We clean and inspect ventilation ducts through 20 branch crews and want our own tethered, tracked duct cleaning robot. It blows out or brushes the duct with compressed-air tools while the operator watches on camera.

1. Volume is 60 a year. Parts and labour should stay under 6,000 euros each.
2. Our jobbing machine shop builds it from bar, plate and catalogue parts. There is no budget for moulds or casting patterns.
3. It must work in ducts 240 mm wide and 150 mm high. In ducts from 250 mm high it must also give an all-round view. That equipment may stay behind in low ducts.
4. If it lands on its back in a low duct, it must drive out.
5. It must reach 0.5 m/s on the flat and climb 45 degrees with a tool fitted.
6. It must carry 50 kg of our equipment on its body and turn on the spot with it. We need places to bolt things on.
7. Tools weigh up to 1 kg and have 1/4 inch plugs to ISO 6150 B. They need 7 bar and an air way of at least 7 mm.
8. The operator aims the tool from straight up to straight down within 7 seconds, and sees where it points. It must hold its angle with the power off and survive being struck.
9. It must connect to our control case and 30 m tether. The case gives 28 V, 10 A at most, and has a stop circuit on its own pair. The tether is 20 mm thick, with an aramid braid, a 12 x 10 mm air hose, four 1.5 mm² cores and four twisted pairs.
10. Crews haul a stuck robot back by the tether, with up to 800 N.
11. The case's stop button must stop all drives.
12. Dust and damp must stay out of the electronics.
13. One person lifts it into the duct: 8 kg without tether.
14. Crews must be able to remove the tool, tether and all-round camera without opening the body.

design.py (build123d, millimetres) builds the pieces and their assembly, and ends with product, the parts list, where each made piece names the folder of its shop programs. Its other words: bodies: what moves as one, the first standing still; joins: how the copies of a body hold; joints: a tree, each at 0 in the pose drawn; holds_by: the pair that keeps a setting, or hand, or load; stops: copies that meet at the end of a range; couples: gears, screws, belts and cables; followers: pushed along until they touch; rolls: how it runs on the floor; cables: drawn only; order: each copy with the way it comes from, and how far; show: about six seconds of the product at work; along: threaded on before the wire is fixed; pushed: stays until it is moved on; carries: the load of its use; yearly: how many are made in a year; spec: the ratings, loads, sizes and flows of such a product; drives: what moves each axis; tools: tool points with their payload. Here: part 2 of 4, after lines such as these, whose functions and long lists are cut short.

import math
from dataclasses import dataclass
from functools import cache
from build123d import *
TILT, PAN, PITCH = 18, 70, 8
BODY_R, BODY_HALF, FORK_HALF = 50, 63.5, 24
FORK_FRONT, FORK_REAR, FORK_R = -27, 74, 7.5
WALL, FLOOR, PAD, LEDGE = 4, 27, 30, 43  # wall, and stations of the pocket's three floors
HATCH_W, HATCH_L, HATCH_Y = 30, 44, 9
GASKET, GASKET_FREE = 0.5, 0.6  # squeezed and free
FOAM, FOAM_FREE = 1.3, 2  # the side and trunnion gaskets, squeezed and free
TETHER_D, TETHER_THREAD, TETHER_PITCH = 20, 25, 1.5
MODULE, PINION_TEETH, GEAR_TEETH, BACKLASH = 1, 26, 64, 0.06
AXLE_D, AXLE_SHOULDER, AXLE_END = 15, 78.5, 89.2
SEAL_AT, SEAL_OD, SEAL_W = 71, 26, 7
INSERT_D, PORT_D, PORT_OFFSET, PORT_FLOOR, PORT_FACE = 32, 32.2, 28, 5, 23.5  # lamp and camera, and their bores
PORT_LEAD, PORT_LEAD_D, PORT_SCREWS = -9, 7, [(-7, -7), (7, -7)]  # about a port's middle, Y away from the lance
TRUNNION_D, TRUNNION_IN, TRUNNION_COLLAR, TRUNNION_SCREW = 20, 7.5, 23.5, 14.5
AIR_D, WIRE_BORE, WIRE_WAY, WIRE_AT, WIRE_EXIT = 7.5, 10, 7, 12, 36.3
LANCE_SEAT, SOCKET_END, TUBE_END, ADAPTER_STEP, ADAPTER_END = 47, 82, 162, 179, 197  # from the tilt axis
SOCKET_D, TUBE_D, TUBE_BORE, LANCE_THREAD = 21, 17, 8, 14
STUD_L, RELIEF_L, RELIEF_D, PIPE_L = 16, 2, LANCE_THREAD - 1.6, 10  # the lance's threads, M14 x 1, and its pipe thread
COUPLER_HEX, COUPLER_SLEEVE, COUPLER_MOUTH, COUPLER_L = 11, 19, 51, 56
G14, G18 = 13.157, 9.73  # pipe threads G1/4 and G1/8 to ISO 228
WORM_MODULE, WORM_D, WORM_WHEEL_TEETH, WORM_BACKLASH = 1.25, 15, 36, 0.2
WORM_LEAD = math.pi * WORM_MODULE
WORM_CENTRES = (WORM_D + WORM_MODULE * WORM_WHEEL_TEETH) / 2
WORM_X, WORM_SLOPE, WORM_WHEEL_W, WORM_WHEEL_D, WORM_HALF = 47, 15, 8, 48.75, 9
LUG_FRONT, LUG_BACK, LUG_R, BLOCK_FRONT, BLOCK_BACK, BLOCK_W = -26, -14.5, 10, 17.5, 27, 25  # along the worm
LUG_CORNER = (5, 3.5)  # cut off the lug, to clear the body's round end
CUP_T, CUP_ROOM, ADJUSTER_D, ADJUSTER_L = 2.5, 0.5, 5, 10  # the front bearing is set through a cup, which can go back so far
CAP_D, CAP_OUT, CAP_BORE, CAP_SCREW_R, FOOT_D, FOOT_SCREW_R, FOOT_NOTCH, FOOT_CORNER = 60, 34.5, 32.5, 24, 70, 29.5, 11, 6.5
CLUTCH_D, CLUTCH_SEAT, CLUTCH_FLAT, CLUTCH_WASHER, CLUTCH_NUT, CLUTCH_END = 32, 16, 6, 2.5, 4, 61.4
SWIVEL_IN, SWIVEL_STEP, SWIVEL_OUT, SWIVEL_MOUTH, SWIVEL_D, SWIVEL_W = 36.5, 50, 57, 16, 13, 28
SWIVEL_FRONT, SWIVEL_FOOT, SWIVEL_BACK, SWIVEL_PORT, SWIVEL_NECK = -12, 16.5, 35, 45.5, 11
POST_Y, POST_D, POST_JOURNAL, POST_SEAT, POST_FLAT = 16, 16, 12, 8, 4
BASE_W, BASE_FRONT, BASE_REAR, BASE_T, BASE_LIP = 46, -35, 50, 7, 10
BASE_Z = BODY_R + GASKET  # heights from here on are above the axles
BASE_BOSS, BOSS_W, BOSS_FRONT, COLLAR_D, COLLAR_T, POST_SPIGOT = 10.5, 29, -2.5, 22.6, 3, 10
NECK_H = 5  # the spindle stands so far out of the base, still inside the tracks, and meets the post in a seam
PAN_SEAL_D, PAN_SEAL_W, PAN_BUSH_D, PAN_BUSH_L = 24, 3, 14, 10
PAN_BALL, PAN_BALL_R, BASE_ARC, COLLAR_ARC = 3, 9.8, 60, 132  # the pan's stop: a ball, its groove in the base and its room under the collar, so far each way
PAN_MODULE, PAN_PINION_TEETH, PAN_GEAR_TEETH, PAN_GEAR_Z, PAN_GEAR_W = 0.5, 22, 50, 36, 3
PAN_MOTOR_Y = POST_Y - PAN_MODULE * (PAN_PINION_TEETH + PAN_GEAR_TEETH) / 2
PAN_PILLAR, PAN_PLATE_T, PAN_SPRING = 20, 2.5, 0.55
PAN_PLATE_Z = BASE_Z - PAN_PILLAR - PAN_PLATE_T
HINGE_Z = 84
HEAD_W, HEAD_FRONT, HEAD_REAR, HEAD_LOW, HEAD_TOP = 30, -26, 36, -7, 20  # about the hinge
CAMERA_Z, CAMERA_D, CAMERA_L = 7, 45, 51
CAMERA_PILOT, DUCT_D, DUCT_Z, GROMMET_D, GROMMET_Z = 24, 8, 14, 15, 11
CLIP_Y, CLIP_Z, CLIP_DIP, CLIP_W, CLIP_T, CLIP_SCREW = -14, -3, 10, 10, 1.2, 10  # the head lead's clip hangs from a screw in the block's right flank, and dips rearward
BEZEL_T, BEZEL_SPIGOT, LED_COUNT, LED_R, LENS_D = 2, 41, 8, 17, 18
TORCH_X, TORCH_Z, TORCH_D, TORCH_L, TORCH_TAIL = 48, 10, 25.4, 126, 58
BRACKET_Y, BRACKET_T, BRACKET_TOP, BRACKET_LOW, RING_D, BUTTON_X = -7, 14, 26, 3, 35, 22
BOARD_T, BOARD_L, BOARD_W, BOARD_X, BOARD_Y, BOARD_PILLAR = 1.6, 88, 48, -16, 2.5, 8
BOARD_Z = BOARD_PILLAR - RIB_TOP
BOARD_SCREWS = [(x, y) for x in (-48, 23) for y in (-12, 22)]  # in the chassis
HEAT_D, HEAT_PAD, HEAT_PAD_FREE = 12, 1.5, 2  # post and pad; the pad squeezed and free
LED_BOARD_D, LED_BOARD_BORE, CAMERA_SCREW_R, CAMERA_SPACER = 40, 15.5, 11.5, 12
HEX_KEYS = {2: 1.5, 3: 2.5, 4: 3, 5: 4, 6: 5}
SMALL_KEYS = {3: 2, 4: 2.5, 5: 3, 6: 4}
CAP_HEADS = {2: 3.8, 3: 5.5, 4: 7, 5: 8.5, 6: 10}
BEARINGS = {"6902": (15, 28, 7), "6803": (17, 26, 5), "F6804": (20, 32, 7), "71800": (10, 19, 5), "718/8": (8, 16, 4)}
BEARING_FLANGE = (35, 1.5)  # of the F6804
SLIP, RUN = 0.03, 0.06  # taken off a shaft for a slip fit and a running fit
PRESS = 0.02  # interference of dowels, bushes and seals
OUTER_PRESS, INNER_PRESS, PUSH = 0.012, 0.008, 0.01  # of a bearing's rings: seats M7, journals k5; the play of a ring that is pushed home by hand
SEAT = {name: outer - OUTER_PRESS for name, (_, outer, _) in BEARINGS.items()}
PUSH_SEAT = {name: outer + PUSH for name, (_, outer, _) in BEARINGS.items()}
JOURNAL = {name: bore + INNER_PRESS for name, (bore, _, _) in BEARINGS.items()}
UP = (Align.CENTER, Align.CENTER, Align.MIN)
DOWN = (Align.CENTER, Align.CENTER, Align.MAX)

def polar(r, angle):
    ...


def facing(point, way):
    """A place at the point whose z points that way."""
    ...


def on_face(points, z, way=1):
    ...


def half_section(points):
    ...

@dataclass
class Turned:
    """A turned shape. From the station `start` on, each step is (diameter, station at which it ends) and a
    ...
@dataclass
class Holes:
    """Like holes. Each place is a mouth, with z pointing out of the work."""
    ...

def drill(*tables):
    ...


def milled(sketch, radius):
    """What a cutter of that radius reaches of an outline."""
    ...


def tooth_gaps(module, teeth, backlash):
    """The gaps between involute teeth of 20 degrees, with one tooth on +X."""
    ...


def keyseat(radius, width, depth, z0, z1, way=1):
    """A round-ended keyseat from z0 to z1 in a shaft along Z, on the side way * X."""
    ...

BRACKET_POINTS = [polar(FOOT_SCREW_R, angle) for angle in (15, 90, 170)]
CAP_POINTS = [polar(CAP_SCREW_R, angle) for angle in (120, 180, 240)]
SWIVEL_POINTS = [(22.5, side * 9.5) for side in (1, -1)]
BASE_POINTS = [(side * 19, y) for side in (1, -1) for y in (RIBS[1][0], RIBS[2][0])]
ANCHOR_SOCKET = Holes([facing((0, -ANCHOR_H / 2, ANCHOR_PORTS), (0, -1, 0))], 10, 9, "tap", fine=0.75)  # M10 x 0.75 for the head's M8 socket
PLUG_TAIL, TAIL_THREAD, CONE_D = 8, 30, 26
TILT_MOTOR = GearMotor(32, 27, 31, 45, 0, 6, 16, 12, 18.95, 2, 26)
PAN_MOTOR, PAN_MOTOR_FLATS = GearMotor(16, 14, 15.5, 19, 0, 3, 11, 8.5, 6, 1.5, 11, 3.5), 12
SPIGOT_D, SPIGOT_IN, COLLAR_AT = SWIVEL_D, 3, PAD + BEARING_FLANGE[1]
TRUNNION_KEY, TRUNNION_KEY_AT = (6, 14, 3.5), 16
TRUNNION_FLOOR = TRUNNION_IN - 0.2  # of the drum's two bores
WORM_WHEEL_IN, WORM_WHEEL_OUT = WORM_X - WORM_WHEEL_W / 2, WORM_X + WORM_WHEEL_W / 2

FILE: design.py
WIRE_TRUNNION = Turned(TRUNNION_FLOOR + FOAM, [(TRUNNION_D - SLIP, FORK_HALF), (TRUNNION_D - PUSH, COLLAR_AT), (TRUNNION_COLLAR, WORM_WHEEL_IN - 2), (CLUTCH_D, WORM_WHEEL_IN), (CLUTCH_SEAT, CLUTCH_END)],
                       [(WIRE_BORE, WIRE_EXIT + 4), (0, CLUTCH_END)])
WIRE_TRUNNION_EXIT = Holes([facing((0, TRUNNION_COLLAR / 2, WIRE_TRUNNION.z(WIRE_EXIT)), (0, 1, 0))], 7.5, 9, through=True)
WIRE_BUSH = (6.3, 6, 0.75)  # bore, length, flange: it passes a three-way SH plug, 5.7 across its corners, beside the other lead
WIRE_TRUNNION_LOCK = Holes([facing((0, -TRUNNION_D / 2, WIRE_TRUNNION.z(TRUNNION_SCREW)), (0, -1, 0))], 3, 7, "tap", True)
CORD, RING_GROOVE = 1.5, 2  # O-rings and their grooves
AIR_RINGS = [(SPIGOT_D, (SPIGOT_IN + TRUNNION_IN) / 2), (SWIVEL_MOUTH, SWIVEL_IN + 2.8), (SWIVEL_D, SWIVEL_OUT - 2.7)]  # bore, station


def ring_groove(bore, station):
    return [(bore - RUN, station - RING_GROOVE / 2), (bore - 1.6 * CORD, station + RING_GROOVE / 2)]


AIR_TRUNNION = Turned(SPIGOT_IN, [*ring_groove(*AIR_RINGS[0]), (SPIGOT_D - RUN, TRUNNION_IN), (TRUNNION_D - SLIP, FORK_HALF), (TRUNNION_D - PUSH, COLLAR_AT), (TRUNNION_COLLAR, SWIVEL_IN - 0.5),
                                  *ring_groove(*AIR_RINGS[1]), (SWIVEL_MOUTH - RUN, SWIVEL_PORT - 4), (SWIVEL_NECK, SWIVEL_PORT + 4), *ring_groove(*AIR_RINGS[2]), (SWIVEL_D - RUN, SWIVEL_OUT - 0.5)],
                      [(0, SWIVEL_OUT - 3), (6.05, SWIVEL_OUT - 0.5)], 0.3)
AIR_TRUNNION_BORE = Holes(on_face([(0, 0)], 0, -1), AIR_D, AIR_TRUNNION.z(SWIVEL_PORT + 1))
AIR_TRUNNION_PORT = Holes([facing((SWIVEL_NECK / 2, 0, AIR_TRUNNION.z(SWIVEL_PORT)), (1, 0, 0))], 7, SWIVEL_NECK, through=True)
AIR_TRUNNION_LOCK = Holes([facing((0, TRUNNION_D / 2, AIR_TRUNNION.z(TRUNNION_SCREW)), (0, 1, 0))], 3, 3.8, "tap")


def trunnion_keyseat(trunnion):
    """Open toward the drum, so that the trunnion slides onto its key."""
    return keyseat(TRUNNION_D / 2, TRUNNION_KEY[0], TRUNNION_KEY[2], trunnion.z(TRUNNION_IN) - TRUNNION_KEY[0], trunnion.z(TRUNNION_KEY_AT + TRUNNION_KEY[1] / 2 + 0.2), -1)


def make_wire_trunnion():
    """The nose's leads are drawn through it, plugs and all, before it slides, greased, into the drum; its open slot passes over them."""
    with BuildPart() as trunnion:
        revolve(WIRE_TRUNNION.section())
        add(trunnion_keyseat(WIRE_TRUNNION), mode=Mode.SUBTRACT)
        with Locations((0, 0, WIRE_TRUNNION.z(WORM_WHEEL_OUT - 0.5))), PolarLocations(CLUTCH_FLAT, 2):  # flats that carry the clutch washer round
            Box(CLUTCH_SEAT, CLUTCH_SEAT, CLUTCH_END, align=(Align.MIN, Align.CENTER, Align.MIN), mode=Mode.SUBTRACT)
        add(keyseat(TRUNNION_D / 2, WIRE_WAY, TRUNNION_D / 2 - 3, -WIRE_WAY, WIRE_TRUNNION.z(WIRE_AT + WIRE_WAY / 2)), mode=Mode.SUBTRACT)
        drill(WIRE_TRUNNION_EXIT, WIRE_TRUNNION_LOCK)
    return trunnion.part


def make_air_trunnion():
    with BuildPart() as trunnion:
        revolve(AIR_TRUNNION.section())
        add(trunnion_keyseat(AIR_TRUNNION), mode=Mode.SUBTRACT)
        drill(AIR_TRUNNION_BORE, AIR_TRUNNION_PORT, AIR_TRUNNION_LOCK)
    return trunnion.part


LANCE_SOCKET = Turned(LANCE_SEAT - STUD_L, [(LANCE_THREAD, LANCE_SEAT - RELIEF_L), (RELIEF_D, LANCE_SEAT), (SOCKET_D, SOCKET_END)], [(8, SOCKET_END)], 0.6)
SOCKET_THREAD = Holes(on_face([(0, 0)], LANCE_SOCKET.length), LANCE_THREAD, STUD_L + 2, "tap", fine=1)
LANCE_TUBE = Turned(SOCKET_END - STUD_L, [(LANCE_THREAD, SOCKET_END - RELIEF_L), (RELIEF_D, SOCKET_END), (TUBE_D, TUBE_END), (RELIEF_D, TUBE_END + RELIEF_L), (LANCE_THREAD, TUBE_END + STUD_L)],
                    [(TUBE_BORE, TUBE_END + STUD_L)], 0.5)
LANCE_ADAPTER = Turned(TUBE_END, [(19, ADAPTER_STEP), (23.5, ADAPTER_END), (11, ADAPTER_END + 2.5), (G14, ADAPTER_END + PIPE_L)], [(7, ADAPTER_END + PIPE_L)], 0.7)  # G1/4 for the coupler
ADAPTER_THREAD = Holes(on_face([(0, 0)], 0, -1), LANCE_THREAD, STUD_L + 2, "tap", fine=1)


def make_lance_socket():
    with BuildPart() as socket:
        revolve(LANCE_SOCKET.section())
        drill(SOCKET_THREAD)
    return socket.part


def make_lance_tube():
    with BuildPart() as tube:
        revolve(LANCE_TUBE.section())
    return tube.part


def make_lance_adapter():
    with BuildPart() as adapter:
        revolve(LANCE_ADAPTER.section())
        drill(ADAPTER_THREAD)
    return adapter.part


# ================================================================ tilt drive
WORM_TIP, WORM_ROOT = WORM_D + 2 * WORM_MODULE, WORM_D - 2.5 * WORM_MODULE
WORM_REAR_BEARING = BLOCK_BACK - TILT_MOTOR.boss - 1 - BEARINGS["71800"][2]
WORM_END = WORM_REAR_BEARING + BEARINGS["71800"][2]
WORM = Turned(LUG_BACK - BEARINGS["718/8"][2], [(JOURNAL["718/8"], LUG_BACK), (10.5, -WORM_HALF - 2), (10.5, 1 - WORM_HALF, WORM_TIP), (WORM_TIP, WORM_HALF - 1), (WORM_TIP, WORM_HALF + 2, 11.5), (11.5, WORM_REAR_BEARING), (JOURNAL["71800"], WORM_END)], edge=0.3)
WORM_BORE = Holes(on_face([(0, 0)], WORM.length), TILT_MOTOR.shaft_d + 0.02, 13.5, "ream")
WORM_SET = Holes([facing((0, 11.5 / 2, WORM.z(14.5)), (0, 1, 0))], 3, 3.5, "tap", True)
WORM_GAP = WORM_LEAD / 2 - 2.5 * WORM_MODULE * math.tan(math.radians(20))  # width of the thread's root
WORM_SPACER = Turned(0, [(18.9, 1)], [(16, 1)], 0)
WORM_CUP = Turned(WORM.start - CUP_T, [(BEARINGS["718/8"][1] - RUN, WORM.start)], [(0, WORM.start - 0.4), (12.5, WORM.start)], 0)
CAP_RECESS = COLLAR_AT - PAD  # the bearing's flange stops on the cheek, and centres bracket and cap
CAP_T = CAP_OUT - PAD
WORM_HEIGHT = WORM_X - PAD
BRACKET_HOLES = Holes(on_face(BRACKET_POINTS, CAP_T), 4.5, CAP_T, through=True, sink=4)
BRACKET_MOTOR_HOLES = Holes([facing((BLOCK_BACK, x - WORM_CENTRES, y + WORM_HEIGHT), (1, 0, 0)) for x, y in TILT_MOTOR.points], 3.4, BLOCK_BACK - BLOCK_FRONT, through=True)
BRACKET_REAR_SEAT = Holes([facing((BLOCK_BACK, -WORM_CENTRES, WORM_HEIGHT), (1, 0, 0))], SEAT["71800"], BLOCK_BACK - BLOCK_FRONT, through=True, lead=0.4)
BRACKET_FRONT_SEAT = Holes([facing((LUG_BACK, -WORM_CENTRES, WORM_HEIGHT), (1, 0, 0))], PUSH_SEAT["718/8"], LUG_BACK - WORM_CUP.start + CUP_ROOM, "flat", lead=0.3)
BRACKET_ADJUSTER = Holes([facing((LUG_FRONT, -WORM_CENTRES, WORM_HEIGHT), (-1, 0, 0))], ADJUSTER_D, WORM_CUP.start - CUP_ROOM - LUG_FRONT, "tap", True)
CAP = Turned(PAD, [(CAP_D, CAP_OUT)], [(BEARING_FLANGE[0] + 0.05, COLLAR_AT), (CAP_BORE, CAP_OUT)], 0.3)
CAP_HOLES = Holes(on_face(CAP_POINTS, CAP_T), 4.5, CAP_T, through=True, sink=4)
CAP_PLAIN = Holes(on_face(SWIVEL_POINTS, CAP_T), 4.5, CAP_T, through=True)
SWIVEL_H = SWIVEL_OUT - CAP_OUT
SENSOR_POINTS = [(12, side * 9) for side in (1, -1)]
SWIVEL_BORE = Holes(on_face([(0, 0)], SWIVEL_IN - CAP_OUT, -1), SWIVEL_D, SWIVEL_OUT - SWIVEL_IN, "ream", True)
SWIVEL_WIDE = Holes(SWIVEL_BORE.places, SWIVEL_MOUTH, SWIVEL_STEP - SWIVEL_IN, "flat", lead=0.5)
SWIVEL_RAMP = (SWIVEL_MOUTH - SWIVEL_D) / 2 / math.tan(math.radians(30))
SWIVEL_HOLES = Holes(on_face(SWIVEL_POINTS, SWIVEL_H), 4.2, SWIVEL_H, through=True, seat=(7.5, 3))
SWIVEL_TAPS = Holes(on_face(SENSOR_POINTS, SWIVEL_H), 3, 6, "tap")
SWIVEL_THREAD = Holes([facing((SWIVEL_BACK, 0, SWIVEL_PORT - CAP_OUT), (1, 0, 0))], G14, 9, "tap", fine=1.337)  # G1/4 for the push-in fitting
SWIVEL_AIR = Holes(SWIVEL_THREAD.places, AIR_D, SWIVEL_BACK - 6, through=True)


def worm_gap(z):
    """The gap that the worm's thread leaves in its wheel, on +X, at a height z from the middle of the teeth."""
    pitch, slope, rise = WORM_CENTRES - WORM_D / 2, math.tan(math.radians(20)), WORM_LEAD / math.tau
    deepest = math.sqrt((WORM_TIP / 2 + 0.25 * WORM_MODULE) ** 2 - z ** 2)

    def flank(side, reach):
        r, x = math.hypot(reach, z), WORM_CENTRES - reach
        thread = side * (WORM_LEAD / 4 + WORM_BACKLASH / 2 + (WORM_D / 2 - r) * slope) + rise * math.atan2(z, reach)
        y = (pitch - x) / (side * slope * reach / r + rise * z / r ** 2)
        return Vector(x, y).rotate(Axis.Z, math.degrees((thread - y) / pitch))

    with BuildSketch(Plane.XY.offset(WORM_WHEEL_W / 2 + z)) as gap:
        with BuildLine():
            flanks = [Spline(*[flank(side, deepest + (5.3 - deepest) * k / 4) for k in range(5)]) for side in (1, -1)]
            roots = [(edge @ 0).normalized() * (WORM_CENTRES - deepest) for edge in flanks]
            Polyline(flanks[0] @ 0, *roots, flanks[1] @ 0)
            Line(flanks[0] @ 1, flanks[1] @ 1)
        make_face()
    return gap.sketch


def make_worm_wheel():  # bought
    """Throated, so that it bears along a line: 190 MPa at 6 N m and 265 at 12, where CuSn12 takes 425. It runs loose on the trunnion,
    and the clutch carries it. Teeth and clutch faces are greased, and the clutch's nut is tightened until it slips at 12 N m:
    two faces at a radius of 12.4 and a friction of 0.1 ask 4900 N, which the two springs give at 46% of their travel; 0.08 would take 57%."""
    with BuildPart() as gap:
        loft([worm_gap(k * (WORM_WHEEL_W / 4 + 0.1)) for k in range(-2, 3)])
    with BuildPart() as wheel:
        revolve(Turned(0, [(WORM_WHEEL_D, WORM_WHEEL_W)], [(CLUTCH_SEAT + SLIP, WORM_WHEEL_W)], 0.2).section())
        with Locations((0, 0, WORM_WHEEL_W / 2)):
            Torus(WORM_CENTRES, WORM_D / 2 - WORM_MODULE, mode=Mode.SUBTRACT)
        with PolarLocations(0, WORM_WHEEL_TEETH, 180 / WORM_WHEEL_TEETH):
            add(gap.part, mode=Mode.SUBTRACT)
    return wheel.part


@cache
def make_worm():
    """Single start, right hand; its lead angle of under 5 degrees holds the lance with the power off.
    Its thrust, 533 N as the clutch slips, goes into one of two angular contact bearings that face each other."""
    depth = (WORM_TIP - WORM_ROOT) / 2 + 0.3
    mouth = WORM_GAP / 2 + depth * math.tan(math.radians(20))
    groove = half_section([(WORM_ROOT / 2, -WORM_GAP / 2), (WORM_ROOT / 2 + depth, -mouth), (WORM_ROOT / 2 + depth, mouth), (WORM_ROOT / 2, WORM_GAP / 2)])
    turn = Solid.sweep(groove.face(), Edge.make_helix(WORM_LEAD, WORM_LEAD, WORM_D / 2), is_frenet=True)
    with BuildPart() as worm:
        revolve(WORM.section())
        for k in range(-3, 3):
            add(Pos(0, 0, WORM.z(k * WORM_LEAD)) * turn, mode=Mode.SUBTRACT)
        drill(WORM_BORE, WORM_SET)
    return worm.part


def make_worm_spacer():
    with BuildPart() as spacer:
        revolve(WORM_SPACER.section())
    return spacer.part


def make_worm_cup():
    """Bears on the front bearing's outer ring. The gearbox is screwed home with the adjuster backed off, which seats the rear bearing; the adjuster then
    takes the play out of both and is locked by its nut. The worm's set screw is tightened last, so the gearbox's shaft carries no thrust."""
    with BuildPart() as cup:
        revolve(WORM_CUP.section())
    return cup.part


@cache
def make_worm_bracket():
    with BuildPart() as bracket:
        with BuildSketch() as foot:
            Circle(FOOT_D / 2)
            Polygon((LUG_FRONT, 0), (LUG_FRONT, -WORM_CENTRES - LUG_R), (WORM_HALF, -WORM_CENTRES - LUG_R), (BLOCK_FRONT, -WORM_CENTRES - BLOCK_W / 2),
                    (BLOCK_BACK, -WORM_CENTRES - BLOCK_W / 2), (BLOCK_BACK, 0), align=None)
            fillet([v for v in foot.vertices() if abs(math.hypot(v.X, v.Y) - FOOT_D / 2) < 1e-3 and v.X < 0 and v.Y < -5], FOOT_CORNER)
            with Locations((BLOCK_BACK, FOOT_NOTCH + FOOT_CORNER - WORM_CENTRES)):  # room for the gearbox
                RectangleRounded(FOOT_D, FOOT_D, FOOT_CORNER, align=(Align.MIN, Align.MAX), mode=Mode.SUBTRACT)
            Circle(CAP_BORE / 2, mode=Mode.SUBTRACT)
        extrude(amount=CAP_T)
        Cylinder(CAP.inside[0][0] / 2, CAP_RECESS, align=UP, mode=Mode.SUBTRACT)
        with Locations((BLOCK_FRONT, -WORM_CENTRES, 0)):  # block for the rear bearing and the motor
            Box(BLOCK_BACK - BLOCK_FRONT, BLOCK_W, WORM_HEIGHT + BLOCK_W / 2, align=(Align.MIN, Align.CENTER, Align.MIN))
        with BuildSketch(Plane.YZ.offset(LUG_FRONT)):  # lug for the front bearing, notched for the driver
            with Locations((-WORM_CENTRES, WORM_HEIGHT)):
                Circle(LUG_R)
                Rectangle(2 * LUG_R, WORM_HEIGHT, align=(Align.CENTER, Align.MAX))
                with Locations(*[(x + math.copysign(2, x), y) for x, y in TILT_MOTOR.points if y < 0]):
                    SlotCenterToCenter(4, 5.5, mode=Mode.SUBTRACT)
        extrude(amount=LUG_BACK - LUG_FRONT)
        with BuildSketch():
            with Locations((LUG_FRONT, -WORM_CENTRES - LUG_R)):
                Polygon((0, 0), (LUG_CORNER[0], 0), (0, LUG_CORNER[1]), align=None)
        extrude(amount=WORM_HEIGHT + LUG_R, mode=Mode.SUBTRACT)
        drill(BRACKET_REAR_SEAT, BRACKET_FRONT_SEAT, BRACKET_ADJUSTER, BRACKET_HOLES, BRACKET_MOTOR_HOLES)
    return bracket.part


def make_clutch_washer():
    with BuildPart() as washer:
        with BuildSketch(mode=Mode.PRIVATE) as hole:
            Circle(CLUTCH_SEAT / 2 + 0.15)
            Rectangle(2 * CLUTCH_FLAT + 0.3, CLUTCH_D, mode=Mode.INTERSECT)
        with BuildSketch():
            Circle(CLUTCH_D / 2)
            add(hole.sketch, mode=Mode.SUBTRACT)
        extrude(amount=CLUTCH_WASHER)
    return washer.part


def make_bearing_cap():
    with BuildPart() as cap:
        revolve(CAP.section())
        drill(CAP_HOLES, CAP_PLAIN)
    return cap.part


def make_swivel_block():
    """Feeds the air into the turning trunnion, between two O-rings. The bore is stepped, so that the outer ring
    passes the air port without touching it, and is squeezed only on the ramp beyond."""
    with BuildPart() as block:
        with BuildSketch():
            with Locations((SWIVEL_FRONT, 0)):
                RectangleRounded(SWIVEL_BACK - SWIVEL_FRONT, SWIVEL_W, 3, align=(Align.MIN, Align.CENTER))
        extrude(amount=SWIVEL_H)
        with Locations((SWIVEL_FOOT, 0, 0)):  # room for the trunnion's collar
            Box(50, 50, SWIVEL_IN - CAP_OUT, align=(Align.MAX, Align.CENTER, Align.MIN), mode=Mode.SUBTRACT)
        drill(SWIVEL_BORE, SWIVEL_WIDE, SWIVEL_HOLES, SWIVEL_TAPS, SWIVEL_THREAD, SWIVEL_AIR)
        with Locations((0, 0, SWIVEL_STEP - CAP_OUT)):
            Cone(SWIVEL_MOUTH / 2, SWIVEL_D / 2, SWIVEL_RAMP, align=UP, mode=Mode.SUBTRACT)
    return block.part


# ================================================================ head: the camera looks to -Y
PILLAR_POINTS = [(side * 10.5, PAN_MOTOR_Y - 5) for side in (1, -1)]
BASE_HOLES = Holes(on_face(BASE_POINTS, BASE_T), 3.4, BASE_T, through=True, seat=(6, 3))
BASE_PILLAR_HOLES = Holes(on_face(PILLAR_POINTS, BASE_T), 3.4, BASE_T, through=True, sink=3)
BASE_TOP = BASE_Z + BASE_T
COLLAR_TOP = BASE_TOP - PAN_SEAL_W - 0.5
BUSH_TOP = COLLAR_TOP - COLLAR_T
BASE_SEAL_SEAT = Holes(on_face([(0, POST_Y)], BASE_T), PAN_SEAL_D - PRESS, PAN_SEAL_W, "flat", lead=0.3)
BASE_WELL = Holes(BASE_SEAL_SEAT.places, COLLAR_D + 0.6, BASE_TOP - BUSH_TOP + 0.2, "flat")  # for the spindle's collar, under the seal
BASE_BORE = Holes(on_face([(0, POST_Y)], BASE_T - BASE_WELL.depth), PAN_BUSH_D - PRESS, PAN_BUSH_L - 0.2, "flat", lead=0.3)  # the bush stands on its floor
BASE_PASSAGE = Holes(BASE_SEAL_SEAT.places, POST_JOURNAL + 0.5, BASE_T + BASE_BOSS, through=True)
BALL_Z = BUSH_TOP - 0.4
LEAD_D, THIN_LEAD = 4, 1.8


def ball_groove():
    with BuildSketch() as groove:
        with Locations((0, POST_Y)):
            SlotArc(Edge.make_circle(PAN_BALL_R, start_angle=270 - BASE_ARC, end_angle=270 + BASE_ARC), PAN_BALL + 0.1)
    return groove.sketch


def collar_relief(corner=3.1):
    """All of the collar's rim but a lug at the rear."""
    with BuildSketch() as relief:
        Circle(COLLAR_D)
        Circle(PAN_BUSH_D / 2 + 0.1, mode=Mode.SUBTRACT)
        Polygon((0, 0), *[polar(2 * COLLAR_D, 270 + side * COLLAR_ARC) for side in (1, -1)], align=None, mode=Mode.SUBTRACT)
    return milled(relief.sketch, corner)


def make_head_base():
    """Stays on the body with the pan drive and keeps the hatch shut, 6 below the tracks, when the head is taken off."""
    with BuildPart() as base:
        with BuildSketch():
            with Locations((0, BASE_FRONT)):
                RectangleRounded(BASE_W, BASE_REAR - BASE_FRONT, 2, align=(Align.CENTER, Align.MIN))
        extrude(amount=BASE_T)
        with BuildSketch():  # apron over the gap behind the nose
            with Locations((0, BASE_FRONT)):
                RectangleRounded(BASE_W, 8, 2, align=(Align.CENTER, Align.MIN))
                Rectangle(BASE_W, 3, align=(Align.CENTER, Align.MIN), mode=Mode.INTERSECT)
        extrude(amount=-BASE_LIP)
        with BuildSketch():  # boss for the spindle's bush
            with Locations((0, BOSS_FRONT)):
                RectangleRounded(BOSS_W, POST_Y + BOSS_W / 2 - BOSS_FRONT, 8, align=(Align.CENTER, Align.MIN))
        extrude(amount=-BASE_BOSS)
        extrude(Pos(0, 0, BALL_Z - PAN_BALL / 2 - BASE_Z) * ball_groove(), PAN_BALL, dir=(0, 0, 1), mode=Mode.SUBTRACT)
        drill(BASE_HOLES, BASE_PILLAR_HOLES, BASE_SEAL_SEAT, BASE_WELL, BASE_BORE, BASE_PASSAGE)
    return base.part


def make_base_gasket():
    with BuildPart() as gasket:
        with BuildSketch():
            with Locations((0, FORK_FRONT)):
                RectangleRounded(BASE_W, BASE_REAR - FORK_FRONT, 2, align=(Align.CENTER, Align.MIN))
            with Locations((0, HATCH_Y)):
                RectangleRounded(HATCH_W, HATCH_L, FORK_R, mode=Mode.SUBTRACT)
            with Locations(*BASE_POINTS):
                Circle(1.7, mode=Mode.SUBTRACT)
        extrude(amount=GASKET_FREE)
    return gasket.part


GEAR_TOP = BASE_Z - BASE_BOSS - 0.2
PAN_WASHER, PAN_CLIP = (14, 8, 1), (6, 12, 0.7)  # shim ring to DIN 988; DIN 6799: groove, outside, thickness
PAN_CLIP_Z = PAN_GEAR_Z - PAN_SPRING - PAN_WASHER[2]
POST_FOOT = BASE_TOP + NECK_H
SPINDLE = Turned(PAN_PLATE_Z + 0.5, [(POST_SEAT - SLIP, PAN_CLIP_Z - PAN_CLIP[2]), (PAN_CLIP[0], PAN_CLIP_Z + 0.05), (POST_SEAT - SLIP, GEAR_TOP), (POST_JOURNAL - RUN, BUSH_TOP),
                                     (COLLAR_D, COLLAR_TOP), (POST_D, POST_FOOT - 0.8), (POST_D, POST_FOOT, POST_D - 0.6)],
                 [(6.05, PAN_PLATE_Z + 3), (0, POST_FOOT - POST_SPIGOT - 1), (POST_SEAT, POST_FOOT)], 0.2)
SPINDLE_SET = Holes([facing((POST_D / 2, 0, SPINDLE.length - NECK_H / 2), (1, 0, 0))], 3, (POST_D - POST_SEAT) / 2 + 0.5, "tap", True)  # holds the head on, above the seal
POST = Turned(POST_FOOT - POST_SPIGOT, [(POST_SEAT - SLIP, POST_FOOT), (POST_D, HINGE_Z), (POST_D, HINGE_Z + 7, 11)], edge=0.3)
POST_DIMPLE = Holes([facing((POST_SEAT / 2, 0, POST_SPIGOT - NECK_H / 2), (1, 0, 0))], 3.1, 1)
POST_THREAD = Holes([facing((POST_FLAT, 0, POST.z(HINGE_Z)), (1, 0, 0))], 5, POST_FLAT + POST_D / 2, "tap", True)
POST_FLAT_FROM = HINGE_Z - 11
PAN_GEAR = Turned(PAN_GEAR_Z, [(PAN_MODULE * (PAN_GEAR_TEETH + 2), PAN_GEAR_Z + PAN_GEAR_W), (16, GEAR_TOP)], [(POST_SEAT, GEAR_TOP)], 0.2)
PAN_PINION = Turned(PAN_GEAR_Z - 3.2, [(8, PAN_GEAR_Z), (PAN_MODULE * (PAN_PINION_TEETH + 2), PAN_GEAR_Z + PAN_GEAR_W)], [(3.02, PAN_GEAR_Z + PAN_GEAR_W)], 0.2)
PAN_PINION_SET = Holes([facing((4, 0, 1.7), (1, 0, 0))], 2, 2.9, "tap", True)
PAN_MOTOR_POINTS = [(side * PAN_MOTOR.pcd / 2, PAN_MOTOR_Y) for side in (1, -1)]
PAN_PLATE_HOLES = Holes(on_face(PAN_MOTOR_POINTS, PAN_PLATE_T), 2.4, PAN_PLATE_T, through=True)
PAN_PLATE_PILOT = Holes(on_face([(0, PAN_MOTOR_Y)], PAN_PLATE_T), PAN_MOTOR.boss_d + 0.1, PAN_PLATE_T, through=True)
PAN_PLATE_FIXING = Holes(on_face(PILLAR_POINTS, 0, -1), 3.2, PAN_PLATE_T, through=True)
PAN_SENSOR_POINTS = [(side * 9.5, 0) for side in (1, -1)]
PAN_SENSOR_W, PAN_SENSOR_T = 14, 3
PAN_PLATE_TAPS = Holes(on_face([(x, POST_Y) for x, _ in PAN_SENSOR_POINTS], 0, -1), 2, PAN_PLATE_T, "tap", True)


def make_pan_spindle():
    """The seal runs on its neck, and the post's socket is blind, so the body stays shut with the head off. The magnet in its tip tells the head's true angle.
    A lug under its collar pushes a ball to the end of the base's groove, which stops it 183 degrees each way."""
    with BuildPart() as spindle:
        revolve(SPINDLE.section())
        extrude(Pos(0, 0, SPINDLE.z(BUSH_TOP)) * collar_relief(), PAN_BALL / 2, dir=(0, 0, 1), mode=Mode.SUBTRACT)
        drill(SPINDLE_SET)
    return spindle.part


def make_post():
    """Lifts out of the spindle with the head, once its set screw is backed out of the dimple."""
    with BuildPart() as post:
        revolve(POST.section())
        with Locations((POST_FLAT, 0, POST.z(POST_FLAT_FROM))):  # face of the friction hinge
            Box(POST_D, POST_D, 2 * POST_D, align=(Align.MIN, Align.CENTER, Align.MIN), mode=Mode.SUBTRACT)
        drill(POST_THREAD, POST_DIMPLE)
    return post.part

def make_pan_gear():
    """A disc spring presses it against the spindle's shoulder; it slips at 0.35 N m, 0.15 at the motor, if the head is struck or turned by hand."""
    with BuildPart() as gear:
        revolve(PAN_GEAR.section())
        extrude(tooth_gaps(PAN_MODULE, PAN_GEAR_TEETH, BACKLASH), PAN_GEAR.length, mode=Mode.SUBTRACT)
    return gear.part


def make_pan_pinion():
    with BuildPart() as pinion:
        revolve(PAN_PINION.section())
        extrude(tooth_gaps(PAN_MODULE, PAN_PINION_TEETH, BACKLASH), PAN_PINION.length, mode=Mode.SUBTRACT)
        drill(PAN_PINION_SET)
    return pinion.part


def make_pan_plate():
    with BuildPart() as plate:
        with BuildSketch():
            with Locations((0, PAN_MOTOR_Y - 9.5)):
                RectangleRounded(27, POST_Y + 8 - PAN_MOTOR_Y + 9.5, 4, align=(Align.CENTER, Align.MIN))
            with Locations((0, POST_Y)):
                Circle(POST_SEAT / 2 + 1, mode=Mode.SUBTRACT)
        extrude(amount=PAN_PLATE_T)
        drill(PAN_PLATE_HOLES, PAN_PLATE_PILOT, PAN_PLATE_FIXING, PAN_PLATE_TAPS)
    return plate.part


HINGE_WALL, HINGE_SEAT, HINGE_POCKET = POST_FLAT + 1, 10, 9
HINGE_REAR = (POST_D / 2 - HEAD_LOW * math.sin(math.radians(2 * PITCH))) / math.cos(math.radians(2 * PITCH))  # the pocket's ends stop the head level and at twice PITCH
CAMERA_POINTS = [(side * 7, -4) for side in (1, -1)]  # about the camera's axis
SADDLE_POINTS = [(side * 8.5, BRACKET_Y + BRACKET_T / 2) for side in (1, -1)]
HEAD_HINGE = Holes([facing((HEAD_W / 2, 0, 0), (1, 0, 0))], 5.2, HEAD_W / 2 - HINGE_WALL, through=True, seat=(11, HEAD_W / 2 - HINGE_SEAT))
HEAD_PILOT = Holes([facing((0, HEAD_FRONT, CAMERA_Z), (0, -1, 0))], CAMERA_PILOT, 1.7, "flat")
HEAD_CAMERA_TAPS = Holes([facing((x, HEAD_FRONT + HEAD_PILOT.depth, CAMERA_Z + z), (0, -1, 0)) for x, z in CAMERA_POINTS], 4, 8, "tap")
HEAD_GROMMET = Holes([facing((0, HEAD_REAR, GROMMET_Z), (0, 1, 0))], GROMMET_D, 18, "flat")  # all five leads go in here, and straight on to the camera tube
HEAD_DUCT = Holes([facing((0, HEAD_FRONT, DUCT_Z), (0, -1, 0))], DUCT_D, HEAD_REAR - HEAD_FRONT - HEAD_GROMMET.depth + 0.5, through=True)
HEAD_SADDLE_TAPS = Holes(on_face(SADDLE_POINTS, HEAD_TOP), 4, 7.2, "tap")
HEAD_CLIP_TAP = Holes([facing((-HEAD_W / 2, CLIP_Y, CLIP_Z), (-1, 0, 0))], 4, 8, "tap")
HEAD_CHAMFER = 2


def make_head_block():
    with BuildPart() as block:
        with Locations((0, HEAD_FRONT, HEAD_LOW)):
            Box(HEAD_W, HEAD_REAR - HEAD_FRONT, HEAD_TOP - HEAD_LOW, align=(Align.CENTER, Align.MIN, Align.MIN))
        chamfer(block.edges().filter_by(Axis.Y).group_by(Axis.Z)[-1], HEAD_CHAMFER)
        with BuildSketch(Plane.XY.offset(HEAD_LOW)):  # pocket for the post
            with Locations((HINGE_WALL, -POST_D / 2)):
                RectangleRounded(HINGE_WALL + POST_D / 2 + 0.3, POST_D / 2 + HINGE_REAR, 2.6, align=(Align.MAX, Align.MIN))
        extrude(amount=HINGE_POCKET - HEAD_LOW, mode=Mode.SUBTRACT)
        drill(HEAD_HINGE, HEAD_PILOT, HEAD_CAMERA_TAPS, HEAD_DUCT, HEAD_GROMMET, HEAD_SADDLE_TAPS, HEAD_CLIP_TAP)
    return block.part


CROSS_SADDLE_HOLES = Holes([facing((x, BRACKET_TOP, BRACKET_T / 2), (0, 1, 0)) for x, _ in SADDLE_POINTS], 4.5, BRACKET_TOP - HEAD_TOP, through=True, sink=4)
CROSS_BUTTON_TAPS = Holes([facing((side * BUTTON_X, BRACKET_TOP, BRACKET_T - 5.5), (0, 1, 0)) for side in (1, -1)], 7, 13, "tap", fine=0.75)
CROSS_BUTTON_LEADS = Holes([facing((side * BUTTON_X, BRACKET_LOW, BRACKET_T - 5.5), (0, -1, 0)) for side in (1, -1)], 6, 11, through=True)  # a switch's lead hangs through, and turns with it
CROSS_SETS = Holes([facing((side * TORCH_X, TORCH_Z - RING_D / 2, BRACKET_T / 2), (0, -1, 0)) for side in (1, -1)], 4, (RING_D - TORCH_D) / 2 + 0.5, "tap", True)


def make_cross_bracket():
    """Drawn face up: X across, Y up, Z forward."""
    with BuildPart() as bracket:
        with BuildSketch() as outline:
            with Locations((0, BRACKET_LOW)):
                Rectangle(2 * TORCH_X, BRACKET_TOP - BRACKET_LOW, align=(Align.CENTER, Align.MIN))
            with Locations((TORCH_X, TORCH_Z), (-TORCH_X, TORCH_Z)):
                Circle(RING_D / 2)
            fillet([v for v in outline.vertices() if abs(v.X) < TORCH_X - 1 and min(abs(v.Y - BRACKET_LOW), abs(v.Y - BRACKET_TOP)) < 1e-3], 3)
            with Locations((0, HEAD_TOP)):
                RectangleRounded(HEAD_W + 0.1, 2 * HEAD_TOP, 2.6, align=(Align.CENTER, Align.MAX), mode=Mode.SUBTRACT)
            with Locations((TORCH_X, TORCH_Z), (-TORCH_X, TORCH_Z)):
                Circle(TORCH_D / 2 + 0.05, mode=Mode.SUBTRACT)
        extrude(amount=BRACKET_T)
        drill(CROSS_SADDLE_HOLES, CROSS_BUTTON_TAPS, CROSS_BUTTON_LEADS, CROSS_SETS)
    return bracket.part


BEZEL_L = 7
CAMERA_TUBE = Turned(-1.5, [(CAMERA_PILOT - RUN, 0), (CAMERA_D, CAMERA_L)], [(0, 3), (BEZEL_SPIGOT, CAMERA_L)], 0.5)
TUBE_HOLES = Holes(on_face(CAMERA_POINTS, 0, -1), 4.5, CAMERA_TUBE.z(3), through=True)
TUBE_DUCT = Holes(on_face([(0, DUCT_Z - CAMERA_Z)], 0, -1), DUCT_D, CAMERA_TUBE.z(3), through=True)
BEZEL = Turned(-1, [(27.5, 0), (BEZEL_SPIGOT - RUN, BEZEL_L - BEZEL_T), (CAMERA_D, BEZEL_L)], [(15, BEZEL_L - 2), (LENS_D + 0.05, BEZEL_L)], 0.5)
LED_ANGLES = [(k + 0.5) * 360 / LED_COUNT for k in range(LED_COUNT)]
LED_PLACES = [Rot(0, 0, angle) * Pos(LED_R, 0, 0) * Rot(0, 0, 90) for angle in LED_ANGLES]
LED_LEGS = [(-1.27, 0), (1.27, 0)]
CAMERA_SCREWS = [(side * CAMERA_SCREW_R, 0) for side in (1, -1)]
BEZEL_LED_HOLES = Holes(on_face([polar(LED_R, angle) for angle in LED_ANGLES], BEZEL.length), 5.1, BEZEL_L, through=True, lead=0.9)  # each LED lies in a countersink
BEZEL_TAPS = Holes(on_face(CAMERA_SCREWS, 0, -1), 2, 5.5, "tap")
BEZEL_SET_ANGLES, BEZEL_SET_AT = (225, 315), 2.5  # two set screws from below keep the bezel in and the camera upright
TUBE_SETS = Holes([facing((*polar(CAMERA_D / 2, a), CAMERA_TUBE.length - BEZEL_SET_AT), (*polar(1, a), 0)) for a in BEZEL_SET_ANGLES], 2, (CAMERA_D - BEZEL_SPIGOT) / 2 + 0.5, "tap", True)
BEZEL_DIMPLES = Holes([facing((*polar(BEZEL_SPIGOT / 2, a), BEZEL.length - BEZEL_T - BEZEL_SET_AT), (*polar(1, a), 0)) for a in BEZEL_SET_ANGLES], 2.1, 0.85)


def make_camera_tube():
    with BuildPart() as tube:
        revolve(CAMERA_TUBE.section())
        drill(TUBE_HOLES, TUBE_DUCT, TUBE_SETS)
    return tube.part


def make_camera_bezel():
    with BuildPart() as bezel:
        revolve(BEZEL.section())
        drill(BEZEL_LED_HOLES, BEZEL_TAPS, BEZEL_DIMPLES)
    return bezel.part


# ================================================================ boards
BOARD_HOLES = [(x - BOARD_X, y - BOARD_Y) for x, y in BOARD_SCREWS]


def make_controller_board():
    with BuildPart() as board:
        with BuildSketch():
            Rectangle(BOARD_L, BOARD_W)
            with Locations(*BOARD_HOLES):
                Circle(1.6, mode=Mode.SUBTRACT)
        extrude(amount=BOARD_T)
    return board.part


HEAT_POST = Turned(WALL - BODY_R, [(HEAT_D, BOARD_Z - HEAT_PAD)])
HEAT_THREAD = Holes(on_face([(0, 0)], 0, -1), 3, 8.8, "tap")


def make_heat_post():
    """Stands in paste on a bare spot of the body's floor, and takes a track bridge's heat from under the board: 12 K a watt from the chip, 130 C at 5 A."""
    with BuildPart() as post:
        revolve(HEAT_POST.section())
        drill(HEAT_THREAD)
    return post.part


def make_led_board():
    with BuildPart() as board:
        with BuildSketch():
            Circle(LED_BOARD_D / 2)
            Circle(LED_BOARD_BORE / 2, mode=Mode.SUBTRACT)
            with Locations(*CAMERA_SCREWS):
                Circle(1.1, mode=Mode.SUBTRACT)
            with Locations(*LED_PLACES), Locations(*LED_LEGS):
                Circle(0.45, mode=Mode.SUBTRACT)
        extrude(amount=BOARD_T)
    return board.part


# ================================================================ bought: fasteners, bearings, seals
def screw(head, m, length, key, socket):
    """A screw from the outline of its head, with a hexagon socket of that depth."""
    top = max(z for _, z in head)
    with BuildPart() as part:
        revolve(half_section([(0, -length), (0.39 * m, -length), (m / 2, 0.11 * m - length), *head, (0, top)]))
        with BuildSketch(Plane.XY.offset(top)):
            RegularPolygon(key / 2, 6, major_radius=False)
        extrude(amount=-socket, mode=Mode.SUBTRACT)
    return part.part


@cache
def make_cap_screw(m, length):  # ISO 4762
    r = CAP_HEADS[m] / 2
    return screw([(m / 2, 0), (r, 0), (r, 0.9 * m), (r - 0.09 * m, m)], m, length, HEX_KEYS[m], 0.55 * m)


@cache
def make_sunk_screw(m, length):  # ISO 10642
    return screw([(m / 2, -0.62 * m), (1.12 * m, 0)], m, length, SMALL_KEYS[m], 0.44 * m)


@cache
def make_button_screw(m, length):  # ISO 7380
    r, h = {3: 2.85, 4: 3.8, 5: 4.75, 6: 5.25}[m], 0.55 * m
    with BuildPart() as part:
        with BuildSketch(Plane.XZ):
            with BuildLine():
                Polyline((0.4 * r, h), (0, h), (0, -length), (0.39 * m, -length), (m / 2, 0.11 * m - length), (m / 2, 0), (r, 0), (r, 0.15 * h))
                ThreePointArc((r, 0.15 * h), (0.75 * r, 0.68 * h), (0.4 * r, h))
            make_face()
        revolve()
        with BuildSketch(Plane.XY.offset(h)):
            RegularPolygon(SMALL_KEYS[m] / 2, 6, major_radius=False)
        extrude(amount=-0.6 * h, mode=Mode.SUBTRACT)
    return part.part


@cache
def make_set_screw(m, length):  # ISO 4026
    return screw([(m / 2, 0)], m, length, m / 2, min(0.49 * m, length / 2))


@cache
def make_ring(outer, bore, height, edge=0):
    """A washer, sleeve, pin, magnet or window."""
    with BuildPart() as ring:
        revolve(Turned(0, [(outer, height)], [(bore, height)], edge).section())
    return ring.part


@cache
def make_inner_ring(name):
    bore, outer, width = BEARINGS[name]
    return make_ring(bore + 0.32 * (outer - bore), bore, width, 0.3)


@cache
def make_outer_ring(name):
    """With the balls and both seals."""
    bore, outer, width = BEARINGS[name]
    return make_ring(outer, bore + 0.32 * (outer - bore) + 0.4, width, 0.3)


@cache
def make_o_ring(bore, cord):
    with BuildPart() as ring:
        Torus((bore + cord) / 2, cord / 2)
    return ring.part


@cache
def make_key(width, length):  # DIN 6885 A
    with BuildPart() as key:
        with BuildSketch():
            SlotOverall(length, width)
        extrude(amount=width)
        chamfer(key.faces().sort_by(Axis.Z)[0].edges() + key.faces().sort_by(Axis.Z)[-1].edges(), 0.3 if width > 4 else 0.2)
    return key.part


@cache
def make_standoff(length):  # M3, 5.5 across flats
    with BuildPart() as standoff:
        Cylinder(0.59 * 5.5, length, align=UP)
        chamfer(standoff.edges().filter_by(GeomType.CIRCLE), 0.44)
        with BuildSketch():
            RegularPolygon(5.5 / 2, 6, major_radius=False, rotation=30)
        extrude(amount=length, mode=Mode.INTERSECT)
        Cylinder(1.5, length, align=UP, mode=Mode.SUBTRACT)
    return standoff.part


@cache
def make_hexagon(across, bore, height):
    """A nut, or the spanner flats of a fitting."""
    with BuildPart() as part:
        with BuildSketch():
            RegularPolygon(across / 2, 6, major_radius=False)
            Circle(bore / 2, mode=Mode.SUBTRACT)
        extrude(amount=height)
    return part.part


def make_flanged_ring():
    bore, outer, width = BEARINGS["F6804"]
    with BuildPart() as ring:
        revolve(Turned(0, [(outer, width - BEARING_FLANGE[1]), (BEARING_FLANGE[0], width)], [(bore + 0.32 * (outer - bore) + 0.4, width)], 0.3).section())
    return ring.part


def make_e_clip():  # DIN 6799
    groove, outer, thickness = PAN_CLIP
    with BuildPart() as clip:
        with BuildSketch():
            Circle(outer / 2)
            Circle(groove / 2, mode=Mode.SUBTRACT)
            Rectangle(outer, 5.26, align=(Align.MIN, Align.CENTER), mode=Mode.SUBTRACT)
        extrude(amount=thickness)
    return clip.part


def make_shaft_seal():  # DIN 3760 A, the air side on z = 0
    r, h, w = AXLE_D / 2, (SEAL_OD - AXLE_D) / 2, SEAL_W
    case = [(0.93, 0), (1, 0.1), (1, 0.9), (0.93, 1), (0.76, 1), (0.72, 0.95), (0.72, 0.28)]
    lip = [(0.3, 0.28), (0.25, 0.42), (0.3, 0.56), (0.4, 0.66), (0.3, 0.76), (0.36, 0.88), (0.3, 0.95), (0.23, 0.95), (0, 0.72), (0.205, 0.28), (0.22, 0)]
    with BuildPart() as seal:
        revolve(half_section([(r + a * h, b * w) for a, b in case] + [(r + a * w, b * w) for a, b in lip]))
    return seal.part


@cache
def make_cable_bush(hole, bore, length, flange=1.25):  # its flange stands on z = 0
    with BuildPart() as bush:
        revolve(Turned(-length, [(hole, 0), (hole + 2 * flange, 1)], [(bore, 1)], 0.3).section().moved(Pos(0, 0, -length)))
    return bush.part


GROMMET_LEADS = [polar(4.8, angle) for angle in (45, 135, 225, 315)]


def make_head_grommet():  # slit, so that it goes onto leads that have their plugs
    with BuildPart() as grommet:
        add(make_cable_bush(GROMMET_D, LEAD_D, 6))
        with Locations(*GROMMET_LEADS):
            Hole(THIN_LEAD / 2)
    return grommet.part


CLIP_AXIS, CLIP_LEGS = LEAD_D / 2 + CLIP_T, 2 * CLIP_T + 0.2  # heights of the lead and of the legs


def make_lead_clip():  # a P-clip: the lead runs along Y
    loop, bend, upper = CLIP_AXIS - CLIP_T / 2, 1 + CLIP_T / 2, CLIP_LEGS - CLIP_T / 2
    fall = math.degrees(math.asin((CLIP_AXIS - upper - bend) / (loop + bend)))
    knee, end = polar(loop + bend, fall)[0], CLIP_SCREW + CLIP_W / 2
    with BuildPart() as clip:
        with BuildLine(Plane.XZ) as path:
            Line((end, CLIP_T / 2), (0, CLIP_T / 2))
            CenterArc((0, CLIP_AXIS), loop, -90, -270 - fall)
            CenterArc((knee, upper + bend), bend, 180 - fall, 90 + fall)
            Line((knee, upper), (end, upper))
        with BuildSketch(Plane((end, 0, CLIP_T / 2), x_dir=(0, 1, 0), z_dir=(-1, 0, 0))):
            Rectangle(CLIP_W, CLIP_T)
        sweep(path=path.line)
        with Locations((CLIP_SCREW, 0)):
            Cylinder(2.2, CLIP_W, mode=Mode.SUBTRACT)
        fillet(clip.edges().filter_by(Axis.Z).group_by(Axis.X)[-1], 0.4 * CLIP_W)
    return clip.part


def make_disc_spring(outer, bore, thickness, height):  # DIN 2093, as squeezed
    with BuildPart() as spring:
        revolve(half_section([(outer / 2, 0), (outer / 2, thickness), (bore / 2, height), (bore / 2, height - thickness)]))
    return spring.part


def make_wave_washer():  # DIN 137 B, pressed flat by its screw
    return make_ring(10, 5.3, 0.5)


def make_pan_seal():  # one lip and no spring, for little drag; the lip points up, against the dirt
    r, outer, w = POST_D / 2, PAN_SEAL_D / 2, PAN_SEAL_W
    with BuildPart() as seal:
        revolve(half_section([(outer - 0.2, 0), (outer, 0.4), (outer, w), (r + 2.2, w), (r + 2.2, 1), (r + 1.6, 1), (r + 0.6, w - 0.2), (r - 0.1, w - 0.7), (r + 0.9, 0)]))
    return seal.part


# ================================================================ bought: motors and sensor
def make_gearbox(motor):
    with BuildPart() as box:
        revolve(Turned(-motor.gearbox, [(motor.d, 2 - motor.gearbox), (motor.d - 0.8, 2.5 - motor.gearbox), (motor.d, -9), (motor.d - 0.8, -8.5), (motor.d, 0), (motor.boss_d, motor.boss)],
                       [(0, -motor.deep), (motor.shaft_d + 0.2, motor.boss)]).section().moved(Pos(0, 0, -motor.gearbox)))
        drill(Holes(on_face(motor.points, 0), 3, motor.deep, "flat"))
    return box.part


def make_motor_can(motor):
    end = -motor.gearbox - motor.can
    with BuildPart() as can:
        with Locations((0, 0, end)):
            Cylinder(motor.can_d / 2, motor.can, align=UP)
            fillet(can.edges().group_by(Axis.Z)[0], 1)
            if motor.encoder:
                Cylinder(0.45 * motor.can_d, motor.encoder, align=DOWN)
                with Locations((-0.45 * motor.can_d, 0, 0)):  # six-way plug
                    Box(6, 15, motor.encoder, align=DOWN)
            else:
                Cylinder(0.16 * motor.can_d, 2, align=DOWN)
                with Locations((0.33 * motor.can_d, 0, 0), (-0.33 * motor.can_d, 0, 0)):  # terminals
                    Box(0.5, 2.8, 5, align=DOWN)
    return can.part


def make_motor_shaft(d, length, flat, inside):
    with BuildPart() as shaft:
        with Locations((0, 0, -inside)):
            Cylinder(d / 2, length + inside, align=UP)
        chamfer(shaft.edges().group_by(Axis.Z)[-1], 0.3)
        with Locations((d / 2 - (1 if d > 6 else 0.5), 0, length)):
            Box(d, d, flat, align=(Align.MIN, Align.CENTER, Align.MAX), mode=Mode.SUBTRACT)
    return shaft.part


PAN_TERMINAL_R, PAN_TERMINAL_L = 6, 2


def make_pan_motor():  # a closed spur gearbox on a flat-sided motor
    motor = PAN_MOTOR
    with BuildPart() as case:
        revolve(Turned(-motor.gearbox, [(motor.d, 0), (motor.boss_d, motor.boss)], [(0, -motor.deep), (motor.shaft_d + RUN, motor.boss)], 0.3).section().moved(Pos(0, 0, -motor.gearbox)))
        with BuildSketch(Plane.XY.offset(-motor.gearbox)):
            Circle(motor.can_d / 2)
            Rectangle(motor.d, PAN_MOTOR_FLATS, mode=Mode.INTERSECT)
        extrude(amount=-motor.can)
        with Locations((0, 0, -motor.gearbox - motor.can)):
            Cylinder(2.5, 1.2, align=DOWN)
            with PolarLocations(PAN_TERMINAL_R, 2):  # terminals
                Box(0.3, 1.5, PAN_TERMINAL_L, align=DOWN)
        drill(Holes(on_face([(x, 0) for x, _ in PAN_MOTOR_POINTS], 0), 2, motor.deep, "flat"))
    return case.part


SENSOR_T = 3.5


def make_angle_sensor():
    with BuildPart() as sensor:
        with BuildSketch():
            with Locations((-9, 0)):
                RectangleRounded(25, 25, 3, align=(Align.MIN, Align.CENTER))
            with Locations(*SENSOR_POINTS):
                Circle(1.6, mode=Mode.SUBTRACT)
        extrude(amount=SENSOR_T)
        Cylinder(7, 0.8, align=UP, mode=Mode.SUBTRACT)
    return sensor.part


def make_pan_sensor():
    with BuildPart() as sensor:
        with BuildSketch():
            RectangleRounded(25, PAN_SENSOR_W, 2)
            with Locations(*PAN_SENSOR_POINTS):
                Circle(1.1, mode=Mode.SUBTRACT)
        extrude(amount=PAN_SENSOR_T)
        Cylinder(5, 0.5, align=UP, mode=Mode.SUBTRACT)
    return sensor.part


# ================================================================ bought: air and tether fittings
AIR_TUBE, FITTING_H, FITTING_STUD = 10, 21, 7


def make_air_fitting():  # G1/4
    with BuildPart() as fitting:
        revolve(Turned(-FITTING_STUD, [(G14, 0), (16.8, FITTING_H)], [(AIR_D, 3), (AIR_TUBE + 0.2, FITTING_H - 6), (AIR_TUBE + 2, FITTING_H)], 0.5).section().moved(Pos(0, 0, -FITTING_STUD)))
        add(make_hexagon(17, 11, 5.5))
    return fitting.part


def make_air_fitting_collar():
    with BuildPart() as collar:
        with Locations((0, 0, FITTING_H - 4.5)):
            Cylinder(AIR_TUBE / 2 + 0.95, 7.5, align=UP)
        with Locations((0, 0, FITTING_H + 1.1)):
            Cylinder(AIR_TUBE / 2 + 2, 1.9, align=UP)
        chamfer(collar.faces().sort_by(Axis.Z)[-1].edges(), 0.3)
        Hole(AIR_TUBE / 2 + 0.1, 3 * FITTING_H)
    return collar.part


SOCKET_STUD, SOCKET_FACE, COUPLING_D, NUT_FROM, PLUG_L = 8, 17, 28, 7, 34  # from the anchor's face
SLEEVE_AT = PLUG_L - PLUG_TAIL
HEAD_SOCKET_L, HEAD_PLUG_H, HEAD_PLUG_L, HEAD_PLUG_D, HEAD_PLUG_TURN = 14, 28, 26, 9, 215  # the plug's arm: its height, length and thickness, and where it points
SOCKET_NUT, SOCKET_PLAY = (16, 5), 1  # the head socket's lock nut, ISO 4035 M10 x 0.75: across flats and height; the free thread above it


def make_tether_socket():  # keyed; its insert carries the air way and ten contacts
    with BuildPart() as socket:
        revolve(Turned(-SOCKET_STUD, [(TETHER_THREAD, 0), (COUPLING_D, SOCKET_FACE)], [(19, 2), (0, 6), (22, SOCKET_FACE)], 0.6).section().moved(Pos(0, 0, -SOCKET_STUD)))
        add(make_hexagon(29, 24, 5))
    return socket.part


def make_tether_plug():
    with BuildPart() as plug:
        revolve(Turned(7, [(21.9, SOCKET_FACE), (26, SOCKET_FACE + 3), (24, SLEEVE_AT - 1.5), (TAIL_THREAD, PLUG_L)], [(0, SOCKET_FACE), (TETHER_D + 0.5, PLUG_L)], 0.4).section().moved(Pos(0, 0, 7)))
    return plug.part


def make_coupling_nut():
    with BuildPart() as nut:
        revolve(Turned(0, [(33, 16)], [(COUPLING_D, SOCKET_FACE + 3 - NUT_FROM), (24.2, 16)], 0.6).section())
        with PolarLocations(17.8, 12):  # finger grooves
            Cylinder(2, 16, align=UP, mode=Mode.SUBTRACT)
    return nut.part


def make_head_socket():  # M8 to IEC 61076-2-104, sealed also when it is unplugged
    """Its hexagon doesn't seat. It is turned, half a turn either way at most, until its key points the plug's arm to HEAD_PLUG_TURN within 10 degrees,
    and is held there while the lock nut is drawn down on the anchor. The thread takes sealant."""
    with BuildPart() as socket:
        revolve(Turned(-7, [(ANCHOR_SOCKET.d, HEAD_SOCKET_L)], [(0, HEAD_SOCKET_L - 7), (8, HEAD_SOCKET_L)], 0.3).section().moved(Pos(0, 0, -7)))
        with Locations((0, 0, SOCKET_NUT[1] + SOCKET_PLAY)):
            add(make_hexagon(13, 9, 3))
    return socket.part


def make_head_plug():  # moulded onto the head's lead; angled, so that it stays 5 under all that the head sweeps
    with BuildPart() as plug:
        with Locations((0, 0, HEAD_SOCKET_L - 6)):
            Cylinder(4, 6, align=UP)
        with Locations((0, 0, HEAD_SOCKET_L)):  # its coupling screw
            add(make_ring(10, 0, 7, 0.4))
            Cylinder(HEAD_PLUG_D / 2 + 0.2, HEAD_PLUG_H - HEAD_SOCKET_L + HEAD_PLUG_D / 2 + 0.2, align=UP)
        fillet(plug.edges().group_by(Axis.Z)[-1], 1.5)
        arm = Turned(0, [(HEAD_PLUG_D, HEAD_PLUG_L - 10), (HEAD_PLUG_D, HEAD_PLUG_L, 6)], [(0, HEAD_PLUG_L - 4), (LEAD_D, HEAD_PLUG_L)], 0)
        revolve(Pos(0, 0, HEAD_PLUG_H) * Rot(0, 90, 0) * arm.section(), Axis((0, 0, HEAD_PLUG_H), (1, 0, 0)))
    return plug.part


def make_relief_valve():  # lets a leak of air out of the body, and nothing in
    with BuildPart() as valve:
        revolve(Turned(-7, [(G18, 0), (13, 15)], [(6, 13.5), (0, 15)], 0.5).section().moved(Pos(0, 0, -7)))
        add(make_hexagon(14, 8, 5))
        with Locations((0, 0, 11.5)), PolarLocations(5, 4):  # outlets
            Box(6, 3, 2.5, mode=Mode.SUBTRACT)
    return valve.part


BALL_AT, BALL_D, BALL_R = COUPLER_L - 7, 4, 7.4
COUPLER_BALLS = [Pos(*polar(BALL_R, angle), BALL_AT) for angle in range(0, 360, 60)]


def make_coupler_body():  # takes a 1/4 inch plug to ISO 6150 B
    with BuildPart() as body:
        revolve(Turned(0, [(17, COUPLER_SLEEVE), (19, COUPLER_MOUTH), (23, COUPLER_L)], [(G14, PIPE_L + 2), (7, 32), (8.2, 42), (12.2, COUPLER_L)], 0.9).section())
        with Locations((0, 0, COUPLER_HEX)):
            add(make_hexagon(20, 16, COUPLER_SLEEVE - COUPLER_HEX))
        with Locations((0, 0, COUPLER_MOUTH)):  # knurl
            with PolarLocations(11.7, 36):
                Box(0.9, 0.9, 4, rotation=(0, 0, 45), align=UP, mode=Mode.SUBTRACT)
        with Locations((0, 0, BALL_AT)):  # cross holes of the locking balls
            with PolarLocations(BALL_R, len(COUPLER_BALLS)):
                Sphere(BALL_D / 2 + 0.01, rotation=(0, 90, 0), mode=Mode.SUBTRACT)
                Cylinder(BALL_D / 2 - 0.3, BALL_D + 1, rotation=(0, 90, 0), mode=Mode.SUBTRACT)
    return body.part


def make_coupler_sleeve():
    length = COUPLER_MOUTH - COUPLER_SLEEVE
    with BuildPart() as sleeve:
        revolve(Turned(0, [(22, 4), (23.5, 9), (23.5, 10, 24.5), (24.5, 15), (24.5, 16, 25.5), (25.5, 21), (24.6, 22, 25.5), (25.5, length)], [(19.05, length)], 0.7).section())
    return sleeve.part


def make_coupler_collar():
    with BuildPart() as collar:
        revolve(Turned(0, [(19.5, 2), (21.5, COUPLER_HEX)], [(17.02, COUPLER_HEX)], 0.6).section())
    return collar.part


def make_ball(d):
    with BuildPart() as ball:
        Sphere(d / 2)
    return ball.part


# ================================================================ bought: lamps, cameras, buttons
REFLECTOR_D, REFLECTOR_L, WINDOW_T, TORCH_WINDOW = 27, 11, 1.5, TORCH_L - 4
LAMP_L = PORT_FACE - PORT_FLOOR - GASKET
INSERT_TAPS = Holes(on_face(PORT_SCREWS, 0, -1), 4, 5, "flat")


def make_torch():
    ribs = [step for z in (66, 73, 80) for step in ((27, z + 4), (TORCH_D, z + 7))]
    with BuildPart() as torch:
        revolve(Turned(0, [(19, 3, 25), (25, 16), (24, 17.5), (TORCH_D, 66), *ribs, (28, 98, 33), (33, 112), (35, 114), (37, TORCH_L)],
                       [(0, TORCH_WINDOW - REFLECTOR_L), (REFLECTOR_D + 0.1, TORCH_WINDOW), (30, TORCH_L)], 0.5).section())
        with Locations((0, 0, TORCH_L - 10)):  # scallops of the bezel
            with PolarLocations(25.3, 6):
                Cylinder(8, 12, align=UP, mode=Mode.SUBTRACT)
    return torch.part
